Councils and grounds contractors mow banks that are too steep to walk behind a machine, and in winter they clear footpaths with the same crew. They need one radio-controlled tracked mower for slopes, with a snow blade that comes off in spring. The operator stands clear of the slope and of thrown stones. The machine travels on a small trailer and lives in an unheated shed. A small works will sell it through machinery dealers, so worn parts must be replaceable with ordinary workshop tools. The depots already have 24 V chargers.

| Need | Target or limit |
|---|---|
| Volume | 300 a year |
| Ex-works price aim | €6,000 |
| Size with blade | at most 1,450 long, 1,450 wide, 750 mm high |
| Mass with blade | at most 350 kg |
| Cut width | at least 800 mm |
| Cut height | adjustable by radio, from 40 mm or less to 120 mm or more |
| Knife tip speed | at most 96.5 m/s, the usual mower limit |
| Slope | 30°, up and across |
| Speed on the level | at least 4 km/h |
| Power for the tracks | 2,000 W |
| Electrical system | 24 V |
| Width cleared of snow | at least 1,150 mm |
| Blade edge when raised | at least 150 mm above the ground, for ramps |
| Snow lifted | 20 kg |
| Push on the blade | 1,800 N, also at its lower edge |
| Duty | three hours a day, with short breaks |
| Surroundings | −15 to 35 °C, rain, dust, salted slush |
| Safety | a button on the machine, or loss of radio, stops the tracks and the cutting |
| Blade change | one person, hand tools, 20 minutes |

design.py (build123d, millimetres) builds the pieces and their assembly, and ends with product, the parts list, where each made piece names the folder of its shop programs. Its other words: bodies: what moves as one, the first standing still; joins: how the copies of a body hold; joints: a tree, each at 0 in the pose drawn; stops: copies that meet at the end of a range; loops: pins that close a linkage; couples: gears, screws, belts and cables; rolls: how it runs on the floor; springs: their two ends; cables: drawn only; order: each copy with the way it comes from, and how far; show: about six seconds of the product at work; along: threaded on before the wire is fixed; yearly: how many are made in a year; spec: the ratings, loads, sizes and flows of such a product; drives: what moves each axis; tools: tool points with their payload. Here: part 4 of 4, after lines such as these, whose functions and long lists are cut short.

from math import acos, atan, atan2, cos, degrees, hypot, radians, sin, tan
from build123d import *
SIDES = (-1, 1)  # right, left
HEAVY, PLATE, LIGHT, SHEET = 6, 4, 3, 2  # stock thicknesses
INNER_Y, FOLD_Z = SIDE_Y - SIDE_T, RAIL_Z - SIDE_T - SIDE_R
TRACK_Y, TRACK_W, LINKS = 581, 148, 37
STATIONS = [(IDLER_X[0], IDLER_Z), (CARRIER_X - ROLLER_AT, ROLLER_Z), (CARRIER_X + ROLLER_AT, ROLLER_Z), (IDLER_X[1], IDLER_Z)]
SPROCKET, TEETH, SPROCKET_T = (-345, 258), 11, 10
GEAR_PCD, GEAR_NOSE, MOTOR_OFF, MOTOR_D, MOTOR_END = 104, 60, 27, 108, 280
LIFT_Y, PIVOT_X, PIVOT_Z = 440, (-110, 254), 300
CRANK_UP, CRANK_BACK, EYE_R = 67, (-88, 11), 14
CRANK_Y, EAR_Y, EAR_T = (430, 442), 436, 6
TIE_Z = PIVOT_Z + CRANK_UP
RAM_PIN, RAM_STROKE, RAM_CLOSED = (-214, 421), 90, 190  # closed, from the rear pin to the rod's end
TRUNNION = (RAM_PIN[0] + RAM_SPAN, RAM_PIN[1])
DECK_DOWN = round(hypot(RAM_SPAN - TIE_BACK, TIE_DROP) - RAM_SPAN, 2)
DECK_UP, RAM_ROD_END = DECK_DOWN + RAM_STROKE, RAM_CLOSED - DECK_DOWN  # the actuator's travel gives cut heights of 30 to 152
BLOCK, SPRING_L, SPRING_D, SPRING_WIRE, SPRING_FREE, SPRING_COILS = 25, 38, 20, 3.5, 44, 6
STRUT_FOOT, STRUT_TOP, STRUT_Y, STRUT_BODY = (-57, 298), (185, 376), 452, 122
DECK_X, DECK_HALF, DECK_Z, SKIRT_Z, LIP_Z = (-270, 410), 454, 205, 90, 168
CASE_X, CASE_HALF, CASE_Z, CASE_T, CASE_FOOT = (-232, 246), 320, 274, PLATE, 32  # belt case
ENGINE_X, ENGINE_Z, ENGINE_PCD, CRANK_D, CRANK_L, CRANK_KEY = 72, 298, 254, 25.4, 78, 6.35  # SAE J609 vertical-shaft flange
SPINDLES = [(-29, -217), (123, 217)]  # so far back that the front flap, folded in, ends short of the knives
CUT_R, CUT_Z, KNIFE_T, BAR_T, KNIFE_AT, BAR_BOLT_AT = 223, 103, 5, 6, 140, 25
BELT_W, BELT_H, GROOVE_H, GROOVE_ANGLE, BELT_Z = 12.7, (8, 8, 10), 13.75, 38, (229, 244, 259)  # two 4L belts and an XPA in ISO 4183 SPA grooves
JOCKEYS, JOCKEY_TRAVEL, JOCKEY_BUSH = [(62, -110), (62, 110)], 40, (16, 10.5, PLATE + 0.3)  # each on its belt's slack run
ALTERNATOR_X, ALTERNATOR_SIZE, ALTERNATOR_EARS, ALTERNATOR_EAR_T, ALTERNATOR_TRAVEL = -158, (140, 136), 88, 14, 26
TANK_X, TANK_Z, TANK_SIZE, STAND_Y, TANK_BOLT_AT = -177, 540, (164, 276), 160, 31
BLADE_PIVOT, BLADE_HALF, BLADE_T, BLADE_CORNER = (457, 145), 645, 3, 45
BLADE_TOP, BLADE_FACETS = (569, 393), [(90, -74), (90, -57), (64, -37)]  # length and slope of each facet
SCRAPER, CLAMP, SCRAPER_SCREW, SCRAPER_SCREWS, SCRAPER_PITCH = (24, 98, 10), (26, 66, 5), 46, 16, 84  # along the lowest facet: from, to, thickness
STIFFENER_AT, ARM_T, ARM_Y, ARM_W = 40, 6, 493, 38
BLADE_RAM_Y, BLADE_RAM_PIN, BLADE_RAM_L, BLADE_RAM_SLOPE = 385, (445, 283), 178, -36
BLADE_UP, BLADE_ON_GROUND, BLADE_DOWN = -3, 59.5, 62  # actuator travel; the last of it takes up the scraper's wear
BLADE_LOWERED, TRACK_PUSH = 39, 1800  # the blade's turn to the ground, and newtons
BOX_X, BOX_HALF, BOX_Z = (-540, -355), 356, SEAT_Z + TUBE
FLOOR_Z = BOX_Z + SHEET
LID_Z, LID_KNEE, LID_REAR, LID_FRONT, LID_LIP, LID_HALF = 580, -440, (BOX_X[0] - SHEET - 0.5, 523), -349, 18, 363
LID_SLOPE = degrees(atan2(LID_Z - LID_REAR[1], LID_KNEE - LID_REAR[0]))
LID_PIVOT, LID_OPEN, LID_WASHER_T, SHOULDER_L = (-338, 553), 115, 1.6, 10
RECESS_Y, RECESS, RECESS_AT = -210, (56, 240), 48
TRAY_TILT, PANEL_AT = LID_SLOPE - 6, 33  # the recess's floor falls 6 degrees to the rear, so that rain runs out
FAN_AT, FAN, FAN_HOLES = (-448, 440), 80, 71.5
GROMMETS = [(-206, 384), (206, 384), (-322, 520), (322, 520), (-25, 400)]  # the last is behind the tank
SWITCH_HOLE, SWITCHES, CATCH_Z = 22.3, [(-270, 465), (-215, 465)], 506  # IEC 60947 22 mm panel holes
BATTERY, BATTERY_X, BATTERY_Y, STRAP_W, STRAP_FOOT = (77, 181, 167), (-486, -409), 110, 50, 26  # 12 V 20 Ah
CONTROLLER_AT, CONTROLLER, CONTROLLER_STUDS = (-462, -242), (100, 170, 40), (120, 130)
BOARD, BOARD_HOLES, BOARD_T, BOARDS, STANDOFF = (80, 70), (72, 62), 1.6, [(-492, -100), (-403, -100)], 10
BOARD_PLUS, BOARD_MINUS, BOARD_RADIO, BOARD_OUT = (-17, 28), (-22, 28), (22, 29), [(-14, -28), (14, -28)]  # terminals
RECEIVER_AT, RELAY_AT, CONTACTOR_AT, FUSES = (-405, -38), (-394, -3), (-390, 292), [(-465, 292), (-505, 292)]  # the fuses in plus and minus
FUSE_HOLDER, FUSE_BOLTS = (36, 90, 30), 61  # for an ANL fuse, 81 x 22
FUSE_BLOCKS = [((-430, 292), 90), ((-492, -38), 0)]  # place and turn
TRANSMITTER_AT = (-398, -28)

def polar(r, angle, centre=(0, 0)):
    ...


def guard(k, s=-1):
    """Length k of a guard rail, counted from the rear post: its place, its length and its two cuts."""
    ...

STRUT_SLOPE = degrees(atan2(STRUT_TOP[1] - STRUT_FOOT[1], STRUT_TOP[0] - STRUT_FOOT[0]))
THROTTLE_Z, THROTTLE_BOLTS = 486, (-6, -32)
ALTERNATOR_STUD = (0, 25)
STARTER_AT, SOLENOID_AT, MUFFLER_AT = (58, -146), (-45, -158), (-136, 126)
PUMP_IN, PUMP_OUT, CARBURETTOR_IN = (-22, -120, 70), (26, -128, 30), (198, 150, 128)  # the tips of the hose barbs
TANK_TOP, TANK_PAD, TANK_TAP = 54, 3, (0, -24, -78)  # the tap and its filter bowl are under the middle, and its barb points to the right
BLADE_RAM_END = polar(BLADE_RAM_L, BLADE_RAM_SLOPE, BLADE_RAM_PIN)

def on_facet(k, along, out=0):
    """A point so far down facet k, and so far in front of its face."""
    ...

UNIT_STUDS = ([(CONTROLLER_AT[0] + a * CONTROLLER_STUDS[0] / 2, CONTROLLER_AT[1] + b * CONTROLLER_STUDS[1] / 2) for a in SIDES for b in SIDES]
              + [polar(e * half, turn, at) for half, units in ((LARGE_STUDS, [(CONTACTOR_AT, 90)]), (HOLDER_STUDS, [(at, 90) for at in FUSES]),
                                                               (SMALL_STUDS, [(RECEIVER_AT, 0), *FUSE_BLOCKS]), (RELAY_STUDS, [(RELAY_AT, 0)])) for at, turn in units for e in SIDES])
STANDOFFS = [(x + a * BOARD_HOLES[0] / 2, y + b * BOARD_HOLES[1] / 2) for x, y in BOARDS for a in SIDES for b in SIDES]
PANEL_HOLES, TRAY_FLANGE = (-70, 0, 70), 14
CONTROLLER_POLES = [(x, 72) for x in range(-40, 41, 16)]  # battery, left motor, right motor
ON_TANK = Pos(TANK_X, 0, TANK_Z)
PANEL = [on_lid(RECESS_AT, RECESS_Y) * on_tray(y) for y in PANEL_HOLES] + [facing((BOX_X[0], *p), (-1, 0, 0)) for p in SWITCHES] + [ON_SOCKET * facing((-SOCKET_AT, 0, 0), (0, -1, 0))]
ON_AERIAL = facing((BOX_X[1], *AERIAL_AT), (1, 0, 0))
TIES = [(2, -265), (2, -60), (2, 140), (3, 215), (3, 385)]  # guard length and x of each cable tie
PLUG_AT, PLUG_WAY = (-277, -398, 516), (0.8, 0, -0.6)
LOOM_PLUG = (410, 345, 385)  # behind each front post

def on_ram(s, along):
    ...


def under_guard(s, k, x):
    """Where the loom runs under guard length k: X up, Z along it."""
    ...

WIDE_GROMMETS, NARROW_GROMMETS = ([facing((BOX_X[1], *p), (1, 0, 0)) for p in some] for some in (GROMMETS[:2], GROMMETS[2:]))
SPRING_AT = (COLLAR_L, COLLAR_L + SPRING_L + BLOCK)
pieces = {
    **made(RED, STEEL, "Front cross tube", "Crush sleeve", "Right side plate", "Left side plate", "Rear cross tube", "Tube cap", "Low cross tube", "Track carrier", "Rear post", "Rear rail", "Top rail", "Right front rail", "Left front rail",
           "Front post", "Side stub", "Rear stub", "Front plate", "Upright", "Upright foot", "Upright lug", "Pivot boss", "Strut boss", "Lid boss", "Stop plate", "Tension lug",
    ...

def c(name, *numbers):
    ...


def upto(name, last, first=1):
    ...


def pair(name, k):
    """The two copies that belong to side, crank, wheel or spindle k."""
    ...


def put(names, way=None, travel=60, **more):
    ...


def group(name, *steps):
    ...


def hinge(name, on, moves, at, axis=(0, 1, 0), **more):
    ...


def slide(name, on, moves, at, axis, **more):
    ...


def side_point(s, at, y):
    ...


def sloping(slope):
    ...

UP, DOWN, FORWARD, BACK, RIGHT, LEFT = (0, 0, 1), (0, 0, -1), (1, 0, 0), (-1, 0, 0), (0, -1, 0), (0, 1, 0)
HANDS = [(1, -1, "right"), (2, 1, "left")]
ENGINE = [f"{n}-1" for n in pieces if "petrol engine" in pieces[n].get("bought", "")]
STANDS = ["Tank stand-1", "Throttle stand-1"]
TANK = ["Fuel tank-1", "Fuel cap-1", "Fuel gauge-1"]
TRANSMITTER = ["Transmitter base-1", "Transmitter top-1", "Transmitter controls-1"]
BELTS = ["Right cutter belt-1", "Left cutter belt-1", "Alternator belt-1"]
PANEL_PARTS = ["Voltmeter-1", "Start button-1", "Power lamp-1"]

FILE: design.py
bodies = {
    "frame": [],
    "deck": ["Deck-1", "Front flap-1", "Flap strip-1", "Deck hatch-1", "Belt case-1", "Engine pedestal-1", *STANDS, "Alternator-1", "Throttle-1", "Throttle knob-1", *TANK, *BELTS, *(n for n in ENGINE if n != "Engine shaft-1"),
             *(n for name, last in {"Deck ear": 4, "Link pin": 4, "Flap bolt": 5, "Flap nut": 5, "Case bolt": 6, "Case nut": 6, "Stand sleeve": 2, "Stand plate": 2, "Spindle housing": 2, "Housing bolt": 8,
                                    "Spindle bearing outer": 4, "Outer sleeve": 2, "Jockey hub": 2, "Jockey bolt": 2, "Jockey washer": 2, "Jockey nut": 2, "Alternator bolt": 2, "Engine bolt": 4,
                                    "Jockey slide": 2, "Jockey bush": 2, "Adjusting screw": 2, "Adjusting nut": 2, "Case weld nut": 2, "Alternator nut": 2,
                                    "Housing nut": 8, "Housing washer": 8, "Alternator washer": 2, "Belt cover": 2, "Cover screw": 12, "Cover nut": 12, "Tank bolt": 4, "Throttle bolt": 2, "Throttle nut": 2}.items() for n in upto(name, last)), *upto("Pin clip", 12, 9)],
    "crankshaft": ["Engine shaft-1", "Engine key-1", "Engine pulley-1", "End washer-5", "Crankshaft bolt-1"],
    "alternator rotor": ["Alternator rotor-1"],
    "blade": ["Snow blade-1", "Blade stiffener-1", "Scraper-1", "Clamp strip-1", *upto("Stiffener cap", 2), *upto("Blade rib", 2), *upto("Blade gusset", 2), *upto("Blade arm", 2), *upto("Blade lug", 4),
              *upto("Scraper screw", SCRAPER_SCREWS), *upto("Scraper nut", SCRAPER_SCREWS), *c("Eye sleeve", 5, 6), *c("Actuator bolt", 5, 6), *c("Actuator nut", 5, 6)],
    "lid": ["Lid-1", "Panel tray-1", *upto("Lid ear", 2), *upto("Panel end", 2), *PANEL_PARTS, *upto("Panel nut", 3)],
    "catch": ["Catch screw-1"],
    "transmitter": TRANSMITTER,
}
joints, loops, couples, drives, springs, joins = [], [], [], [], [], []
frame_steps, gear_steps, cutter_steps, crank_steps, lift_steps, blade_steps, kit_steps, pin_steps, last_steps = ([] for _ in range(9))


def join(kind, first, *others):
    joins.extend([first, other, kind] for other in others)


for n, s, hand in HANDS:
    out, into = (0, s, 0), (0, -s, 0)
    side, front_rail = f"{hand.title()} side plate-1", f"{hand.title()} front rail-1"
    one = lambda name: f"{name}-{n}"

    # Frame: MIG welded in a jig
    join("weld", side, "Front cross tube-1", "Rear cross tube-1", "Low cross tube-1", one("Track carrier"), one("Upright foot"), one("Strut boss"), one("Stop plate"), *pair("Pivot boss", n), *c("Tension lug", 4 * n - 2, 4 * n))
    join("weld", one("Track carrier"), *c("Tension lug", 4 * n - 3, 4 * n - 1))
    join("weld", one("Upright"), one("Upright foot"), side, *pair("Upright lug", n))
    join("weld", "Rear cross tube-1", one("Rear post"), one("Rear stub"), one("Tube cap"))
    join("weld", one("Rear rail"), one("Rear post"), one("Top rail"), one("Lid boss"))
    join("weld", front_rail, one("Top rail"), one("Front post"))
    join("weld", one("Front post"), "Front cross tube-1", one("Side stub"), "Front plate-1")
    join("weld", "Rear box-1", one("Box end"))
    join("press", one("Upright"), one("Upright cap"))
    for k, (length, _) in enumerate(TIES, 1 + (n - 1) * len(TIES)):
        join("glue", one("Top rail") if length == 2 else front_rail, f"Cable tie-{k}")
    frame_steps += [
        put([side], out), put([one("Track carrier")], out), put([*pair("Pivot boss", n), one("Strut boss"), one("Stop plate"), one("Upright foot"), *c("Tension lug", 4 * n - 2, 4 * n)], into),
        put(c("Tension lug", 4 * n - 3, 4 * n - 1), out), put([one("Upright")], into), put(pair("Upright lug", n), FORWARD)]
    gear_steps += [put([one(name)], path=[[0, 0, 55], [0, -s * 100, 0], [0, 0, 350]]) for name in ("Stop nut", "Stop screw")]

    # Running gear
    track = f"{hand} track"
    bodies[f"{hand} sprocket"] = [one(name) for name in ("Gearmotor shaft", "Sprocket key", "Sprocket hub", "Sprocket", "End washer", "End bolt")]
    joints.append(hinge(track, "frame", f"{hand} sprocket", side_point(s, SPROCKET, TRACK_Y)))
    drives.append({"joint": track, "by": [one("Gearmotor"), one("Gearmotor shaft")], "rated": 77, "peak": 130, "speed": 667, "brake": True})
    join("weld", one("Sprocket"), one("Sprocket hub"))
    wheels = [f"Idler-{2 * n - 1}", *pair("Road roller", n), f"Idler-{2 * n}"]
    stations = range(4 * n - 3, 4 * n + 1)
    for k, runner, at, name in zip(stations, wheels, STATIONS, ("rear idler", "rear roller", "front roller", "front idler")):
        name = f"{hand} {name}"
        bodies[name] = [runner, *pair("Wheel bearing outer", k), f"Wheel circlip-{k}"]
        joints.append(hinge(name, "frame", name, side_point(s, at, TRACK_Y)))
        couples.append({"follows": name, "drive": track, "between": [runner, one("Sprocket")], "belt": one("Track")})
        join("press", runner, *pair("Wheel bearing outer", k))
        gear_steps += [group(name, put([runner]), *(put([f"Wheel bearing outer-{b}", f"Wheel bearing inner-{b}"], out, 45) for b in (2 * k - 1, 2 * k)), put([f"Wheel circlip-{k}"], out, 20),
                             put([f"Long spacer-{k}"], into, 20), put([f"Short spacer-{k}"], out, 20)), put([f"@{name}"], DOWN, 150)]
    outer, inner = (4 * n - 3, 4 * n - 1), (4 * n - 2, 4 * n)
    gear_steps += [put(c("Axle", *stations), out, 140)]
    for numbers, way in ((outer, out), (inner, into)):
        for k, end, middle in zip(numbers, (BACK, FORWARD), (FORWARD, BACK)):
            join("weld", f"Tension bracket-{k}", f"Tension rod-{k}")
            gear_steps += [group(f"tensioner {k}", put([f"Tension bracket-{k}"]), put([f"Tension rod-{k}"], middle, 20), put([f"Tension nut-{k}"], middle, 70)), put([f"@tensioner {k}"], end, 140), put([f"Tension lock nut-{k}"], middle, 70)]
        gear_steps += [put(c("Roller washer", *numbers), way, 20), put(c("Roller bolt", *numbers), way, 30), put(c("Idler bolt", *numbers), way, 35)]
    gear_steps += [
        put([one("Gearmotor"), one("Gearmotor band"), one("Gearmotor shaft")], path=[[0, -s * 135, 0], [-75, 0, -75], [-300, 0, 0]]), put(upto("Gearmotor bolt", 4 * n, 4 * n - 3), out, 30), put([one("Sprocket key")], FORWARD, 20),
        group(f"{hand} sprocket", put([one("Sprocket hub")]), put([one("Sprocket")], out, 30)), put([f"@{hand} sprocket"], out, 120), put([one("End washer")], out, 20), put([one("End bolt")], out, 35)]
    last_steps.append(put([one("Track")], in_place="wound"))

    # Deck lift: the actuator pushes the tie bar, which turns two bell cranks
    tie, ram, strut, trunnion = (f"{hand} {name}" for name in ("tie bar", "deck actuator", "strut", "trunnion"))
    for k, x, name in zip((2 * n - 1, 2 * n), PIVOT_X, (f"{hand} rear crank", f"{hand} front crank")):
        bodies[name] = [*pair("Crank plate", k), *pair("Crank bush", k)]
        joints.append(hinge(name, "frame", name, side_point(s, (x, PIVOT_Z), LIFT_Y)))
        for crank_plate in pair("Crank plate", k):
            join("weld", crank_plate, *pair("Crank bush", k))
        join("weld", "Deck-1", f"Deck ear-{k}")
        ear = side_point(s, (x + CRANK_BACK[0], PIVOT_Z + CRANK_BACK[1]), EAR_Y)
        if k == 1:
            joints.append(hinge("deck", name, "deck", ear))
        else:
            loops.append({"between": [name, "deck"], "at": ear, "axis": list(LEFT)})
        crank_steps += [group(name, put([f"Crank plate-{2 * k - 1}"]), put(pair("Crank bush", k), into, 40), put([f"Crank plate-{2 * k}"], out, 40)), put([f"@{name}"], UP, 60)]
    crank_steps += [put(pair("Link pin", n), out, 30), put(c("Pin clip", 2 * n + 7, 2 * n + 8), BACK, 20)]
    bodies[tie] = [one("Tie bar"), one("Strut pin"), one("Strut nut"), one("Strut clip"), *pair("Trunnion lug", n), *pair("Tie pin", n), *c("Pin clip", 2 * n + 3, 2 * n + 4)]
    bodies[ram] = [one("Deck actuator")]
    bodies[f"{ram} rod"] = [*(one(name) for name in ("Deck actuator rod", "Rod extension", "Rod collar", "Spring washer", "Spring nut")), *pair("Rod spring", n)]
    bodies[trunnion] = [one("Trunnion block"), one("Trunnion pin")]
    bodies[strut], bodies[f"{strut} rod"] = [one("Gas strut")], [one("Gas strut rod")]
    lift = "deck lift" if s < 0 else "left deck lift"
    joints += [
        hinge(tie, f"{hand} rear crank", tie, side_point(s, (PIVOT_X[0], TIE_Z), LIFT_Y)),
        hinge(ram, "frame", ram, side_point(s, RAM_PIN, LIFT_Y)),
        slide(lift, ram, f"{ram} rod", side_point(s, (RAM_PIN[0] + 100, RAM_PIN[1]), LIFT_Y), FORWARD, **({"range": [DECK_DOWN, DECK_UP]} if s < 0 else {})),
        hinge(trunnion, f"{ram} rod", trunnion, side_point(s, TRUNNION, LIFT_Y), FORWARD),  # the rod also slides up to 10 each way against its springs
        hinge(strut, "frame", strut, side_point(s, STRUT_FOOT, STRUT_Y)),
        slide(f"{strut} rod", strut, f"{strut} rod", side_point(s, polar(100, STRUT_SLOPE, STRUT_FOOT), STRUT_Y), sloping(STRUT_SLOPE))]
    loops += [{"between": [tie, other], "at": side_point(s, at, y), "axis": list(LEFT)}
              for other, at, y in ((f"{hand} front crank", (PIVOT_X[1], TIE_Z), LIFT_Y), (trunnion, TRUNNION, LIFT_Y), (f"{strut} rod", STRUT_TOP, STRUT_Y))]
    drives.append({"joint": lift, "by": [one("Deck actuator"), one("Deck actuator rod")], "rated": 2500, "peak": 3000, "speed": 8, "brake": True})  # its self-locking screw is the brake
    springs += [{"copy": spring, "from": [first, list(on_ram(s, at).position)], "to": [second, list(on_ram(s, at + SPRING_L).position)]}
                for spring, at, first, second in zip(pair("Rod spring", n), SPRING_AT, (f"{ram} rod", trunnion), (trunnion, f"{ram} rod"))]
    join("weld", one("Tie bar"), *pair("Trunnion lug", n))
    lift_steps += [
        put(pair("Pivot pin", n), out, 95), put(pair("Pin clip", n), BACK, 20),
        group(ram, put([one("Deck actuator"), one("Deck actuator rod")]), put([one("Eye sleeve")], out, 20), put([one("Rod extension")], FORWARD, 25), put([one("Rod collar")], FORWARD, 150), put([f"Rod spring-{2 * n - 1}"], FORWARD, 130)),
        group(tie, put([one("Tie bar")]), put(pair("Trunnion lug", n), UP), put([one("Strut pin")], path=[[0, -s * 14, 0], [0, 0, -60]]), put([one("Strut nut")], out, 20),
              put([one("Gas strut"), one("Gas strut rod")], path=[[0, -s * 14, 0], [0, 0, -100]]), put([one("Strut clip")], BACK, 15),
              put([one("Trunnion block")], UP), put([one("Trunnion pin")], out, 50), put([f"@{ram}"], BACK, 100), put([f"Rod spring-{2 * n}"], FORWARD, 70), put([one("Spring washer")], FORWARD, 30), put([one("Spring nut")], FORWARD, 30)),
        put([f"@{tie}"], UP, 330), put(pair("Tie pin", n), out, 60), put(c("Pin clip", 2 * n + 3, 2 * n + 4), BACK, 20), put([one("Shoulder screw")], path=[[0, -s * 115, 0], [0, 0, 400]]),
        put([one("Actuator bolt")], out, 45), put([one("Actuator nut")], path=[[0, -s * 110, 0], [0, 0, 300]]), put([one("Upright cap")], UP, 30)]

    # Cutters
    spindle, jockey, (x, y) = f"{hand} spindle", f"{hand} jockey", SPINDLES[n - 1]
    bodies[spindle] = [*(one(name) for name in ("Spindle", "Spindle key", "Pulley spacer", "Spindle pulley", "Inner sleeve", "Cutter bar")), f"End washer-{n + 2}", f"End bolt-{n + 2}",
                       *(copy for name in ("Spindle bearing inner", "Bar bolt", "Knife bush", "Knife washer", "Knife bolt", "Knife nut") for copy in pair(name, n))]
    bodies[jockey] = [one("Jockey pulley")]
    joints += [hinge(spindle, "deck", spindle, (x, y, DECK_Z), UP), hinge(jockey, "deck", jockey, (*JOCKEYS[n - 1], BELT_Z[n - 1]), UP)]
    for k, e in zip((2 * n - 1, 2 * n), SIDES):
        bodies[f"knife {k}"] = [f"Knife-{k}"]
        joints.append(hinge(f"knife {k}", spindle, f"knife {k}", (x + e * KNIFE_AT, y, CUT_Z + KNIFE_T / 2), UP))
    couples += [{"follows": spindle, "drive": "engine", "between": [one("Spindle pulley"), "Engine pulley-1"], "belt": BELTS[n - 1]},
                {"follows": jockey, "drive": "engine", "between": [one("Jockey pulley"), "Engine pulley-1"], "belt": BELTS[n - 1], "crossed": True}]
    join("press", one("Spindle housing"), *pair("Spindle bearing outer", n))
    join("weld", STANDS[n - 1], "Belt case-1", one("Stand plate"))
    bearing = lambda k: put([f"Spindle bearing outer-{k}", f"Spindle bearing inner-{k}"], UP, 90)
    cutter_steps += [
        group(spindle, put([one("Spindle housing")]), bearing(2 * n - 1), put([one("Inner sleeve"), one("Outer sleeve")], UP, 80), bearing(2 * n), put([one("Spindle")], DOWN, 140), put([one("Pulley spacer")], UP), put([one("Spindle key")], FORWARD, 20)),
        put([f"@{spindle}"], DOWN, 160), put(upto("Housing washer", 4 * n, 4 * n - 3), DOWN, 90), put(upto("Housing bolt", 4 * n, 4 * n - 3), DOWN, 110), put([one("Spindle pulley")], UP), put([f"End washer-{n + 2}"], UP, 20), put([f"End bolt-{n + 2}"], UP, 35),
        group(f"{hand} cutter", put([one("Cutter bar")]), put(pair("Knife bush", n), DOWN, 20), put(pair("Knife", n), DOWN, 20), put(pair("Knife washer", n), DOWN, 20), put(pair("Knife bolt", n), DOWN, 40), put(pair("Knife nut", n), UP, 25)),
        put([f"@{hand} cutter"], DOWN), put(pair("Bar bolt", n), DOWN, 25),
        put([one("Jockey slide")], UP), put([one("Jockey hub"), one("Jockey pulley")], UP), put([one("Jockey bolt")], UP, 80), put([one("Jockey bush")], DOWN, 30), put([one("Jockey washer")], DOWN, 30), put([one("Jockey nut")], DOWN, 30)]

    # Snow blade kit
    ram, lift = f"{hand} blade actuator", "blade lift" if s < 0 else "left blade lift"
    bodies[ram], bodies[f"{ram} rod"] = [one("Blade actuator")], [one("Blade actuator rod")]
    joints += [hinge(ram, "frame", ram, side_point(s, BLADE_RAM_PIN, BLADE_RAM_Y)),
               slide(lift, ram, f"{ram} rod", side_point(s, polar(110, BLADE_RAM_SLOPE, BLADE_RAM_PIN), BLADE_RAM_Y), sloping(BLADE_RAM_SLOPE), **({"range": [BLADE_UP, BLADE_DOWN]} if s < 0 else {}))]
    loops.append({"between": [f"{ram} rod", "blade"], "at": side_point(s, BLADE_RAM_END, BLADE_RAM_Y), "axis": list(LEFT)})
    drives.append({"joint": lift, "by": [one("Blade actuator"), one("Blade actuator rod")], "rated": 2500, "peak": 3000, "speed": 6, "brake": True})  # its self-locking screw is the brake
    join("weld", "Snow blade-1", one("Blade rib"), one("Blade gusset"), one("Blade arm"), *pair("Blade lug", n))
    join("weld", "Blade stiffener-1", one("Stiffener cap"), one("Blade rib"), one("Blade gusset"), one("Blade arm"), *pair("Blade lug", n))
    join("weld", one("Clevis plate"), *pair("Clevis lug", n))
    join("weld", "Lid-1", one("Lid ear"), one("Panel end"))
    blade_steps += [group(ram, put([one("Blade actuator"), one("Blade actuator rod")]), put(c("Eye sleeve", n + 2, n + 4), out, 20)),
                    put([f"@{ram}"], [-v for v in sloping(BLADE_RAM_SLOPE)], 80), put([f"Actuator bolt-{n + 4}"], out, 45), put([f"Actuator nut-{n + 4}"], into, 20)]
    kit_steps += [put([one("Blade bracket")], out, 30), put(pair("Bracket bolt", n), path=[[0, -s * 90, 0], [0, 0, 150], [0, s * 300, 0]]), put(pair("Bracket washer", n), out, 25), put(pair("Bracket nut", n), out, 25),
                  group(f"{hand} clevis", put([one("Clevis plate")]), put(pair("Clevis lug", n), FORWARD, 30)), put([f"@{hand} clevis"], FORWARD), put(pair("Clevis bolt", n), FORWARD), put(pair("Clevis nut", n), path=[[-30, 0, 0], [0, 0, 100], [0, s * 350, 0]])]
    pin_steps += [put([f"Link pin-{n + 4}"], out, 30), put([f"Pin clip-{n + 12}"], BACK, 20), put([f"Actuator bolt-{n + 2}"], out, 45), put([f"Actuator nut-{n + 2}"], into, 20)]

# Idlers, jockeys, alternator, deck stops and blade brackets are set with a spanner, then locked or clamped, and are listed as fixed
joints += [
    hinge("engine", "deck", "crankshaft", (ENGINE_X, 0, ENGINE_Z), UP),
    hinge("alternator", "deck", "alternator rotor", (ALTERNATOR_X, 0, CASE_Z), UP),
    hinge("blade", "frame", "blade", side_point(-1, BLADE_PIVOT, 0)),
    slide("transmitter", "frame", "transmitter", (*TRANSMITTER_AT, LID_Z), UP, range=[0, 250], loose=True),
    {**hinge("lid catch", "frame", "catch", (BOX_X[0], 0, CATCH_Z), BACK, range=[0, 4680], pitch=1, comes_out=True), "type": "screw"},
    hinge("lid", "frame", "lid", side_point(-1, LID_PIVOT, 0), range=[0, LID_OPEN], holds_by=["Friction washer-1", "Lid ear-1"], after={"lid catch": 4680}),
]
couples.append({"follows": "alternator", "drive": "engine", "between": ["Alternator rotor-1", "Engine pulley-1"], "belt": BELTS[2]})
drives.append({"joint": "engine", "by": ["Engine block-1", "Engine shaft-1"], "rated": 32, "peak": 36, "speed": 21600})
join("weld", "Front cross tube-1", "Front plate-1", *upto("Crush sleeve", 4))
join("weld", "Rear cross tube-1", "Rear box-1")
join("weld", "Belt case-1", "Engine pedestal-1", *upto("Case weld nut", 2))
join("weld", "Throttle stand-1", *upto("Stand sleeve", 2))
join("press", "Belt case-1", *upto("Cover nut", 8))
join("weld", "Deck-1", *upto("Housing nut", 8))
join("press", "Deck-1", *upto("Cover nut", 12, 9))
join("weld", "Snow blade-1", "Blade stiffener-1")
join("weld", "Lid-1", "Panel tray-1")
STUDS = len(UNIT_STUDS)
join("weld", "Rear wall-1", "Rear box-1", *upto("Box end", 2))
join("press", "Rear wall-1", "Clinch nut-1")
join("press", "Rear box-1", *c("Clinch nut", 2, 3), *upto("Floor stud", STUDS), *upto("Standoff", len(STANDOFFS)))

BLADE_BACK, LID_OUT, PANEL_OUT = [-v for v in sloping(BLADE_FACETS[1][1] + 90)], sloping(LID_SLOPE + 90), sloping(LID_SLOPE - TRAY_TILT + 90)
SCRAPER_OUT = sloping(BLADE_FACETS[2][1] + 90)
# Bolts in tapped holes go in with medium threadlocker, and pins with grease; neither is listed as a join
order = [
    put(["Front cross tube-1"]), put(upto("Crush sleeve", 4), BACK, 45), *frame_steps, put(["Low cross tube-1"], DOWN, 120), put(["Rear cross tube-1"], UP), put(["Tube cap-1"], RIGHT, 10), put(["Tube cap-2"], LEFT, 10), put(upto("Rear stub", 2), FORWARD, 20),
    put(upto("Rear post", 2), BACK), put(upto("Front post", 2), FORWARD), put(["Front plate-1"], UP, 200), put(["Side stub-1"], RIGHT), put(["Side stub-2"], LEFT),
    put(upto("Rear rail", 2), UP), put(["Right front rail-1", "Left front rail-1"], UP), put(upto("Top rail", 2), UP), put(["Lid boss-1"], LEFT, 20), put(["Lid boss-2"], RIGHT, 20),
    group("rear box", put(["Rear box-1"]), put([*upto("Floor stud", STUDS), *upto("Standoff", len(STANDOFFS)), *c("Clinch nut", 2, 3)], DOWN, 20), put(["Rear wall-1"], BACK), put(["Clinch nut-1"], FORWARD, 20), put(["Box end-1"], RIGHT), put(["Box end-2"], LEFT)),
    put(["@rear box"], UP, 300),
    *gear_steps,
    group("engine and belt case",
          put(["Belt case-1"]), put([*upto("Cover nut", 4), *upto("Case weld nut", 2)], BACK, 20), put(upto("Cover nut", 8, 5), DOWN, 20), put(["Engine pedestal-1", *STANDS], UP), put(upto("Stand sleeve", 2), LEFT, 40), put(upto("Stand plate", 2), UP),
          put(["Throttle-1", "Throttle knob-1"], LEFT), put(upto("Throttle bolt", 2), LEFT), put(upto("Throttle nut", 2), RIGHT, 20),
          put(["Alternator-1", "Alternator rotor-1"], UP, 200), put(upto("Alternator bolt", 2), DOWN, 40), put(upto("Alternator washer", 2), UP, 25), put(upto("Alternator nut", 2), UP, 25),
          put(ENGINE, UP, 400), put(upto("Engine bolt", 4), DOWN),
          put(["Engine key-1"], FORWARD, 15), put(["Engine pulley-1"], DOWN), put(["End washer-5"], DOWN, 20), put(["Crankshaft bolt-1"], DOWN, 45), put([BELTS[2]], in_place="wound"), put(TANK, UP, 120), put(upto("Tank bolt", 4), UP, 35)),
    group("deck",
          put(["Deck-1"]), put([*upto("Cover nut", 12, 9), *upto("Housing nut", 8)], UP, 20), put(upto("Deck ear", 4), UP), put(["Front flap-1"], FORWARD), put(["Flap strip-1"], FORWARD), put(upto("Flap bolt", 5), FORWARD, 30), put(upto("Flap nut", 5), path=[[-20, 0, 0], [0, 0, -150]]),
          *cutter_steps, put(["@engine and belt case"], UP, 120), put(BELTS[:2], in_place="wound"), put(upto("Case bolt", 6), UP, 30), put(upto("Case nut", 6), DOWN, 20),
          put(upto("Adjusting nut", 2), UP, 40), put(upto("Adjusting screw", 2), FORWARD, 80),
          put(["Deck hatch-1"], DOWN, 30), put(upto("Cover screw", 12, 9), DOWN, 20), *(put([f"Belt cover-{n}"], path=[[0, 0, 40], [0, s * 60, 0], [0, 0, 400]]) for n, s, _ in HANDS),
          put(upto("Cover screw", 4), FORWARD, 20), put(upto("Cover screw", 8, 5), UP, 20), *crank_steps),
    put(["@deck"], DOWN, 640), *lift_steps, *last_steps,
    put([*upto("Grommet", len(WIDE_GROMMETS)), *upto("Loom grommet", len(NARROW_GROMMETS))], FORWARD, 20),
    put(["Drive controller-1", "Contactor-1", *upto("Fuse holder", 2), *upto("Fuse block", 2), "Receiver-1", "Start relay-1", *upto("Relay board", 2), "Battery-1"], UP, 260), put(["Battery-2"], UP, 260), put(["Battery strap-1"], UP, 260),
    put(upto("Battery rod", 2), UP, 260), put([*upto("Stud nut", STUDS), *upto("Battery nut", 2), *upto("Board screw", len(STANDOFFS))], UP, 260),
    put(["Fan-1"], UP, 200), put(["Vent filter-1"], UP, 200), put(["Fan guard-1"], RIGHT), put(upto("Fan screw", 4), RIGHT), put(upto("Fan nut", 4), LEFT, 20),
    put(["Vent filter-2"], UP, 200), put(upto("Filter screw", 4), LEFT, 20), put(upto("Filter nut", 4), RIGHT, 15),
    put(["Stop button-1", "Key switch-1"], BACK), put(c("Panel nut", 4, 5), FORWARD, 45), put(["Aerial-1"], FORWARD, 30), put(["Aerial nut-1"], BACK, 25),
    put(["Socket bracket-1"], BACK, 30), put(upto("Socket screw", 2), BACK, 20), put(["Charging socket-1"], RIGHT, 40), put(["Panel nut-6"], LEFT, 30),
    *(put(upto("Cable tie", n * len(TIES), (n - 1) * len(TIES) + 1), path=[[0, 0, -15], [0, s * 300, 0]]) for n, s, _ in HANDS), put(["Charging plug-1"], RIGHT, 150),
    put(["Blade plug-1"], RIGHT, 200), put(["Blade plug-2"], LEFT, 200),
    group("lid", put(["Lid-1"]), put(upto("Lid ear", 2), FORWARD), put(["Panel tray-1"], [-v for v in LID_OUT]), put(upto("Panel end", 2), [-v for v in LID_OUT]), put(PANEL_PARTS, PANEL_OUT, 70), put(upto("Panel nut", 3), [-v for v in PANEL_OUT], 45)),
    put(["@lid"], UP, 120), put([*upto("Friction washer", 2), *upto("Hinge spring", 2)], UP), put(["Shoulder screw-3"], LEFT, 30), put(["Shoulder screw-4"], RIGHT, 30), put(["Catch screw-1"], BACK, 25),
    *kit_steps,
    group("snow blade",
          put(["Snow blade-1"]), put(["Blade stiffener-1"], BLADE_BACK), put(["Stiffener cap-1"], RIGHT, 10), put(["Stiffener cap-2"], LEFT, 10),
          put([*upto("Blade arm", 2), *upto("Blade lug", 4), *upto("Blade rib", 2), *upto("Blade gusset", 2)], BLADE_BACK, 80),
          put(["Scraper-1"], SCRAPER_OUT), put(["Clamp strip-1"], SCRAPER_OUT), put(upto("Scraper screw", SCRAPER_SCREWS), SCRAPER_OUT), put(upto("Scraper nut", SCRAPER_SCREWS), [-v for v in SCRAPER_OUT], 20), *blade_steps),
    put(["@snow blade"], FORWARD, 200), *pin_steps, put(TRANSMITTER, UP),
]


def cable(d, colour, *route):
    """The route is points (x, y, z) or (x, y, z, direction); a body's name holds for the points after it."""
    body, stops = "frame", []
    for item in route:
        if isinstance(item, str):
            body = item
        else:
            stops.append((body, Vector(*item[:3]), item[3] if len(item) > 3 else None))
    through = []
    for k, (body, at, way) in enumerate(stops):
        way = Vector(way) if way else sum(((b[1] - a[1]).normalized() for a, b in zip(stops[max(k - 1, 0):k + 1], stops[max(k - 1, 0) + 1:k + 2])), Vector())
        through.append([body, [round(v, 1) for v in at], [round(v, 3) for v in way.normalized()]])
    return {"d": d, "finish": f"{colour} rubber", "through": through}


def through_wall(k, dy, dz):
    """Straight through grommet k, so far off its middle."""
    return [(BOX_X[1] + dx, GROMMETS[k][0] + dy, GROMMETS[k][1] + dz, FORWARD) for dx in (-9, 7)]


def pole(k, way=UP):
    return CONTROLLER_AT[0] + CONTROLLER_POLES[k][0], CONTROLLER_AT[1] + CONTROLLER_POLES[k][1], FLOOR_Z + CONTROLLER[2] + 8, way


def post(battery, end, way):
    return BATTERY_X[battery] + (-22, 22)[battery], BATTERY_Y + end * 72, FLOOR_Z + BATTERY[2] + 6, way


def terminal(board, at, way=UP):
    return BOARDS[board][0] + at[0], BOARDS[board][1] + at[1], BOX_Z + STANDOFF + BOARD_T, way


def rear_of(place, deep, way):
    return *(place * Pos(0, 0, -deep)).position, way


def plug_end(end):
    return *(Vector(PLUG_AT) + Vector(PLUG_WAY) * end * 21), PLUG_WAY


MOTOR_AT = polar(MOTOR_OFF, 45, SPROCKET)
CONTACTOR_TOP, CONTROLLER_TOP, RECEIVER_TOP = FLOOR_Z + 70, FLOOR_Z + CONTROLLER[2], FLOOR_Z + 16
FRONT_GAP, REAR_GAP = (BOX_X[1] - SHEET + BATTERY_X[1] + BATTERY[0] / 2) / 2, (BOX_X[0] + SHEET + BATTERY_X[0] - BATTERY[0] / 2) / 2
PLUS, MINUS, BATTERY_END, LOAD_END = 0, 1, 1, -1


def fuse(k, end, way):
    return FUSES[k][0], FUSES[k][1] + end * FUSE_BOLTS / 2, FLOOR_Z + FUSE_HOLDER[2] + 8, way


def relay(dx, dy, way):
    return RELAY_AT[0] + dx, RELAY_AT[1] + dy, FLOOR_Z + 26, way


def on_engine(at, way=None):
    return *(Vector(ENGINE_X, 0, ENGINE_Z) + at), way


def fuse_block(k, along, way=UP):
    return *polar(along, FUSE_BLOCKS[k][1], FUSE_BLOCKS[k][0]), FLOOR_Z + 24, way


def contactor(dx, dy, way):
    """Its main studs lie along Y, its coil tabs along X."""
    return CONTACTOR_AT[0] + dx, CONTACTOR_AT[1] + dy, CONTACTOR_TOP + (8 if dy else 0), way


def past_batteries(x, z, way):
    """Between the batteries and a wall, so that they lift out freely."""
    return [(x, BATTERY_Y + e * way[1] * 100, z, way) for e in SIDES]


def motor_end(s, dx, dz):
    return [(MOTOR_AT[0] + dx, s * (INNER_Y - MOTOR_END - 12), MOTOR_AT[1] + dz, (0, s, 0)), (MOTOR_AT[0] + dx, s * (INNER_Y - MOTOR_END), MOTOR_AT[1] + dz, (0, s, 0))]


def loom_plug(s, end):
    return LOOM_PLUG[0], s * LOOM_PLUG[1], LOOM_PLUG[2] + end * 21, DOWN


def blade_loom(s):
    return [(-318, s * 338, 531), *((*under_guard(s, k, x).position, tuple(guard(k, s)[0].x_axis.direction)) for k, x in TIES), loom_plug(s, 1)]


def blade_lead(s):
    x, z = polar(40, BLADE_RAM_SLOPE + 48, BLADE_RAM_PIN)
    return [loom_plug(s, -1), (416, s * 366, 338), (446, s * 412, 330), f"{HANDS[s > 0][2]} blade actuator", (x - 8, s * 456, z + 22), (x + 2, s * 442, z - 2), (x, s * (BLADE_RAM_Y + 21), z, (0, -s, 0))]


def deck_lead(s):
    return [(-322, s * 352, 510), (-306, s * 410, 488), (-262, s * LIFT_Y, 470), f"{HANDS[s > 0][2]} deck actuator", (RAM_PIN[0] + 15, s * LIFT_Y, RAM_PIN[1] + 47, FORWARD)]


def lid_lead(k):
    """From near the hinge, in a loop that is long enough for the open lid."""
    y = RECESS_Y + PANEL_HOLES[k]
    return [(-368, y + 22, 540, RIGHT), (-378, y + 4, 500), (-408, y, 462), "lid", (-456, y, 476), rear_of(PANEL[k], 34, PANEL_OUT)]


# Supply rails
#   24 V battery rail: two 12 V 20 Ah batteries in series, with a 200 A fuse in plus and one in minus, and 25 mm2 leads; the 28 V 110 A alternator charges it.
#   24 V drive rail: the battery rail behind the 250 A contactor, whose coil runs through a 10 A fuse, the key switch and the stop button.
#   24 V charging socket: behind a 10 A fuse of its own.
#   12 V start rail: the lower battery alone, 120 A for seconds, back through the engine's earth cable and the minus fuse.
#   5 V radio rail: from the drive controller, 1 A.
# Loads
#   Track motors, 52 A rated each, and limited to 88 A by the controller: one H-bridge each, two 10 mm2 leads.
#   Track brakes, 0.7 A each: the controller's brake outputs, a two-core lead each; they close when the drive rail drops.
#   Deck actuators, 2.5 A each: relay board 1; blade actuators, 1.7 A each: relay board 2; two-core looms through the upper grommets.
#   Relay boards: from the drive rail, each lead behind a 10 A fuse in the second fuse block.
#   Starter solenoid: from the start rail through a 10 A fuse and the start relay's contact.
#   Start relay: its coil hangs on the controller's start output, which the start button or the radio's start channel switches.
#     The controller lives on the drive rail, so nothing cranks the engine with the key off or the stop button down.
#   Ignition: earthed by the controller's engine-stop relay when the drive rail drops or the radio is lost.
#   Fan, voltmeter and lamp: the controller's fused 24 V output, a two-core lead each. Receiver: pulses to the controller and both relay boards.
# Each lead to the deck hangs in a loop, and is still slack at the lowest and the highest cut.
# Leads end in ring terminals or keyed plugs, and each bundle is tied inside its grommet against a pull; neither is drawn
cables = [
    # battery, fuses, contactor and controller
    cable(10, "red", post(0, -1, (1, 0, 0.6)), (-448, 38, 533), post(1, -1, (1, 0, -0.6))),
    cable(10, "red", post(1, 1, (0, 1, 0.7)), (-410, 240, 532), (-456, 314, 480), fuse(PLUS, BATTERY_END, DOWN)),
    cable(10, "black", post(0, 1, (0, 1, 0.7)), (-502, 244, 516), (-504, 316, 462), fuse(MINUS, BATTERY_END, DOWN)),
    cable(10, "red", fuse(PLUS, LOAD_END, UP), (-460, 263, 432), (-424, 269, 462), contactor(0, -16, DOWN)),
    cable(10, "red", contactor(0, 16, UP), (-382, 292, 452), (-368, 252, 450), *past_batteries(FRONT_GAP, 445, RIGHT), (-388, -50, 452), (-455, -115, 454), (-484, -158, 428), pole(1, DOWN)),
    cable(10, "black", fuse(MINUS, LOAD_END, (-0.5, -0.8, 0.7)), *past_batteries(REAR_GAP, 402, RIGHT), (-528, -80, 415), (-512, -150, 428), pole(0, DOWN)),
    # key, stop button and contactor coil
    cable(5, "red", fuse(PLUS, LOAD_END, (0.3, 0.8, 1)), (-448, 286, 398), fuse_block(0, 0, (0.4, 0, -1))),
    cable(4, "black", fuse(MINUS, LOAD_END, (0.6, 0.8, 0.5)), (-470, 284, 384), (-444, 278, 382), fuse_block(0, -19, (0.5, -0.2, -1))),
    cable(4, "red", fuse_block(0, 9), (-446, 300, 412), (-512, 272, 424), *past_batteries(REAR_GAP, 432, RIGHT), (-520, -80, 452), (-484, -185, 464), rear_of(PANEL[4] * Pos(4, 0, 0), 34, BACK)),
    cable(4, "red", rear_of(PANEL[4] * Pos(-4, 0, 0), 34, FORWARD), (-484, -242, 465), rear_of(PANEL[3] * Pos(4, 0, 0), 34, BACK)),
    cable(4, "red", rear_of(PANEL[3] * Pos(-4, 0, 0), 34, FORWARD), (-470, -248, 470), (-474, -170, 474), (-518, -70, 462), *past_batteries(REAR_GAP, 442, LEFT), (-500, 276, 446), (-430, 292, 440), contactor(-14, 0, DOWN)),
    cable(3, "black", contactor(14, 0, UP), (-392, 292, 432), (-430, 284, 424), (-484, 278, 408), fuse(MINUS, LOAD_END, (-0.5, -0.4, -1))),
    # track motors and their brakes
    *(cable(6, colour, pole(k), (-428 + 18 * e, -196 + 14 * e, 416 - 6 * e), (-396 + 4 * e, -210 + 10 * e, 388 - 4 * e), *through_wall(0, 8 * e - 5, -7), (-322, -192 + 12 * e, 352), (MOTOR_AT[0] + 10 * e, -172 + 8 * e, 305), *motor_end(-1, 10 * e, 0))
      for colour, k, e in (("red", 4, 0), ("black", 5, 1))),
    *(cable(6, colour, pole(k), (-466 + 14 * e, -140, 430), (-432 + 8 * e, -55 - 6 * e, 418), *through_wall(4, 3.2 - 6.4 * e, -4), (-322 + 9 * e, 8, 380), (MOTOR_AT[0] + 10 * e, 130, 296), *motor_end(1, 10 * e, 0))
      for colour, k, e in (("red", 2, 0), ("black", 3, 1))),
    cable(4, "black", (-422, -240, CONTROLLER_TOP, UP), (-405, -228, 400), *through_wall(0, -9, 1), (-330, -204, 356), (-342, -182, 318), *motor_end(-1, -14, 16)),
    cable(4, "black", (-450, -200, CONTROLLER_TOP, UP), (-436, -165, 432), (-412, -110, 426), (-408, -36, 420), *through_wall(4, 5.5, 2), (-334, 12, 390), (-340, 130, 310), *motor_end(1, -14, 16)),
    # starter, earth, alternator and ignition
    cable(12, "black", post(1, -1, (0, -1, 0.5)), (-392, -30, 508), (-392, -110, 446), (-400, -190, 424), *through_wall(0, 0, 5.5), (-300, -246, 384, (0.35, -0.9, -0.25)), "deck", (-56, -226, 390, (0.4, 0.9, 0)), (0, -168, 392),
          on_engine((SOLENOID_AT[0] - 10, SOLENOID_AT[1], 136), UP)),
    cable(11, "black", fuse(MINUS, LOAD_END, (0.5, -0.8, 0.4)), (-460, 232, 384), (-402, 213, 378), *through_wall(1, 2, -5.5), (-296, 184, 366, (0.2, -0.6, -0.8)), "deck", (-280, -70, 372, (0.1, -0.7, 0.7)), (-226, -120, 380), (-130, -110, 352), (-84, -46, 344),
          on_engine((-108, -30, 46), FORWARD)),
    cable(10, "black", "deck", (ALTERNATOR_X + ALTERNATOR_SIZE[0] / 2 - 2, 0, CASE_Z + 62, FORWARD), (-62, 0, 340), on_engine((-108, 0, 46), FORWARD)),
    cable(10, "black", fuse(PLUS, LOAD_END, (0.6, -0.8, 0.6)), (-432, 230, 398), (-402, 213, 391), *through_wall(1, 2, 5.5), (-310, 216, 424, (0.1, -0.1, 1)), "deck", (-262, 40, 452, (0.5, -0.4, -0.7)), (-196, 32, 444),
          (ALTERNATOR_X + ALTERNATOR_STUD[0], ALTERNATOR_STUD[1], CASE_Z + ALTERNATOR_SIZE[1] + 14, (0.6, -0.1, -1))),
    cable(4, "red", post(0, -1, (0, -1, 0.5)), (-502, -5, 505), (-486, -34, 430), fuse_block(1, 9, DOWN)),
    cable(4, "red", fuse_block(1, 19), (-458, -32, 386), (-424, -14, 386), relay(-8, -7, (0.4, 0, -1))),
    cable(4, "black", (-470, -200, CONTROLLER_TOP, UP), (-458, -186, 446), (-434, -104, 446), (-414, -16, 432), relay(-8, 7, DOWN)),
    cable(4, "red", relay(8, -7, UP), (-398, -18, 384), (-394, -38, 397), *through_wall(4, -5.5, 2), (-322, -14, 410), (-300, 36, 426, (0.8, 0.6, 0.3)), "deck", (-276, -120, 434, (0.9, 0, -0.4)), (-190, -132, 410), (-80, -150, 448),
          on_engine((SOLENOID_AT[0] - 19, SOLENOID_AT[1], 156), FORWARD)),
    cable(4, "black", (-460, -200, CONTROLLER_TOP, UP), (-446, -165, 441), (-420, -105, 436), (-412, -42, 430), *through_wall(4, 0, 5.5), (-330, -8, 420), (-312, 46, 410, (0.9, 0.3, -0.3)), "deck", (-266, -96, 416, (0.9, 0.1, 0)), (-170, -92, 414), (-84, -56, 438),
          on_engine((-108, -40, 146), FORWARD)),
    # relay boards and actuators
    cable(6, "red", pole(1, (-0.2, 1, 0.4)), (-500, -128, 386), (-508, -92, 398), (-509, -56, 398), fuse_block(1, -14, DOWN)),
    *(cable(4, "red", fuse_block(1, 10 * k - 10), (BOARDS[k][0] - 20 * k - 12, -58, 386), terminal(k, BOARD_PLUS, DOWN)) for k in (0, 1)),
    *(cable(4, "black", pole(0, (0, 1, 0.6)), (BOARDS[k][0] - 26, -102, 396), terminal(k, BOARD_MINUS, DOWN)) for k in (0, 1)),
    cable(7, "black", terminal(1, BOARD_OUT[0]), (-420, -158, 446), (-420, -245, 448), (-392, -296, 514), *through_wall(2, 0, 4.8), *blade_loom(-1)),
    cable(7, "black", terminal(1, BOARD_OUT[1]), (-376, -100, 420), (-368, -40, 468), *past_batteries(FRONT_GAP, 472, LEFT), (-384, 262, 496), (-394, 308, 522), *through_wall(3, 0, 4.8), *blade_loom(1)),
    *(cable(7, "black", *blade_lead(s)) for s in SIDES),
    cable(7, "black", terminal(0, BOARD_OUT[0]), (-498, -146, 438), (-452, -285, 446), (-404, -326, 500), *through_wall(2, -4.3, -2), *deck_lead(-1)),
    cable(7, "black", terminal(0, BOARD_OUT[1]), (-480, -112, 440), (-456, -84, 472), (-400, -26, 468), *past_batteries(FRONT_GAP, 460, LEFT), (-384, 268, 478), (-396, 316, 506), *through_wall(3, 4.3, -2), *deck_lead(1)),
    # charging socket
    cable(8, "grey", fuse_block(0, 19), (-444, 312, 420), (-480, 296, 458), (-520, 256, 458), *past_batteries(REAR_GAP, 456, RIGHT), (-512, -60, 480), (-462, -165, 464), (-452, -255, 452), (-428, -306, 458), (-396, -314, 504), *through_wall(2, 3.6, -2.4), (-326, -335, 522), (-316, -380, 532), plug_end(-1)),
    cable(8, "grey", plug_end(1), (-238, -398, 470), (-262, -398, 434), rear_of(PANEL[5], 24, RIGHT)),
    # radio, fan and panel
    *(cable(3, "white", (RECEIVER_AT[0] + 14 * e, RECEIVER_AT[1] - 8, RECEIVER_TOP, UP), ((RECEIVER_AT[0] + 14 * e + BOARDS[k][0] + BOARD_RADIO[0]) / 2, -58, 380), terminal(k, BOARD_RADIO, DOWN)) for k, e in enumerate(SIDES)),
    cable(3, "white", (RECEIVER_AT[0], RECEIVER_AT[1] - 8, RECEIVER_TOP, UP), (-436, -100, 386), (-446, -165, 408), (-446, -195, CONTROLLER_TOP, DOWN)),

    cable(2, "black", (RECEIVER_AT[0] + 18, RECEIVER_AT[1], RECEIVER_TOP, UP), (-376, -75, 470), (-398, -245, 540), rear_of(ON_AERIAL, 18, FORWARD)),
    cable(3, "red", (-500, -305, CONTROLLER_TOP, UP), (-490, -312, 425), (FAN_AT[0] - 38, 25 - BOX_HALF, FAN_AT[1] - 16, RIGHT)),
    *(cable(4, "black", (-420, -290 + 15 * k, CONTROLLER_TOP, UP), (-394, -268 + 20 * k, 440), (-370, RECESS_Y + PANEL_HOLES[k] + 36, 484), *lid_lead(k)) for k in range(len(PANEL_HOLES))),
    # fuel hoses of NBR, with a clip at each end: from the tank's tap to the engine's pump, and from there under the cylinder to the carburettor
    cable(9, "black", "deck", (*(ON_TANK * Pos(*TANK_TAP)).position, RIGHT), (-160, -92, 448), (-80, -116, 426), (20, -119, 414), on_engine(PUMP_IN, DOWN)),
    cable(9, "black", "deck", on_engine(PUMP_OUT, FORWARD), *(on_engine(p) for p in ((96, -120, 30), (140, -40, 34), (146, 100, 50), (156, 146, 104))), on_engine(CARBURETTOR_IN, FORWARD)),
    # throttle cable
    cable(5, "black", "deck", (TANK_X + 18, STAND_Y + 28, THROTTLE_Z + 8, DOWN), (-130, 195, 410), (0, 198, 372), (170, 150, 380), (236, 122, 408), on_engine((210, 120, 118), FORWARD)),
]

product = {
    "name": "Radio-controlled tracked mower with snow blade",
    "yearly": 300,
    "pieces": pieces, "bodies": bodies, "joins": joins, "joints": joints, "loops": loops, "couples": couples, "drives": drives, "springs": springs, "cables": cables, "order": order,
    "stops": [{"joint": "lid", "at": 0, "between": ["Lid-1", "Box end-1"]}, {"joint": "lid", "at": LID_OPEN, "between": ["Lid ear-1", "Rear box-1"]},
              *({"joint": "deck lift", "at": DECK_DOWN, "between": [f"Tie bar-{n}", f"Stop screw-{n}"]} for n, _, _ in HANDS)],
    "rolls": {"along": list(FORWARD), "wheels": [["right track", "Sprocket-1"], ["left track", "Sprocket-2"]]},
    "tools": [{"on": "Scraper-1", "at": side_point(1, on_facet(2, SCRAPER[1]), 0), "payload_kg": 20}],
    "show": [
        {"move": {"engine": -720, "deck lift": DECK_DOWN}, "seconds": 1.2},
        {"move": {"engine": -2160, "roll": 400}, "seconds": 1.3, "steady": True},
        {"move": {"engine": -2880, "deck lift": DECK_UP, "blade lift": BLADE_ON_GROUND}, "seconds": 1.4},
        {"move": {"engine": -4320, "roll": 1000}, "seconds": 1.6, "steady": True},
        {"move": {"engine": -5040, "deck lift": 0, "blade lift": 0}, "seconds": 1},
    ],
    "spec": {"grams": 300000, "size": [None, 1300, None], "volts": 24, "watts": 2000,
             # All that the tracks can push: on the raised blade, and on its lower edge the way that the ground meets it when lowered
             "loads": [{"on": "Snow blade-1", "newtons": TRACK_PUSH, "way": list(BACK), "at": side_point(1, on_facet(1, STIFFENER_AT), 0)},
                       {"on": "Clamp strip-1", "newtons": TRACK_PUSH, "way": sloping(180 + BLADE_LOWERED), "at": side_point(1, on_facet(2, CLAMP[1], SCRAPER[2] + CLAMP[2]), 0)}]},
}
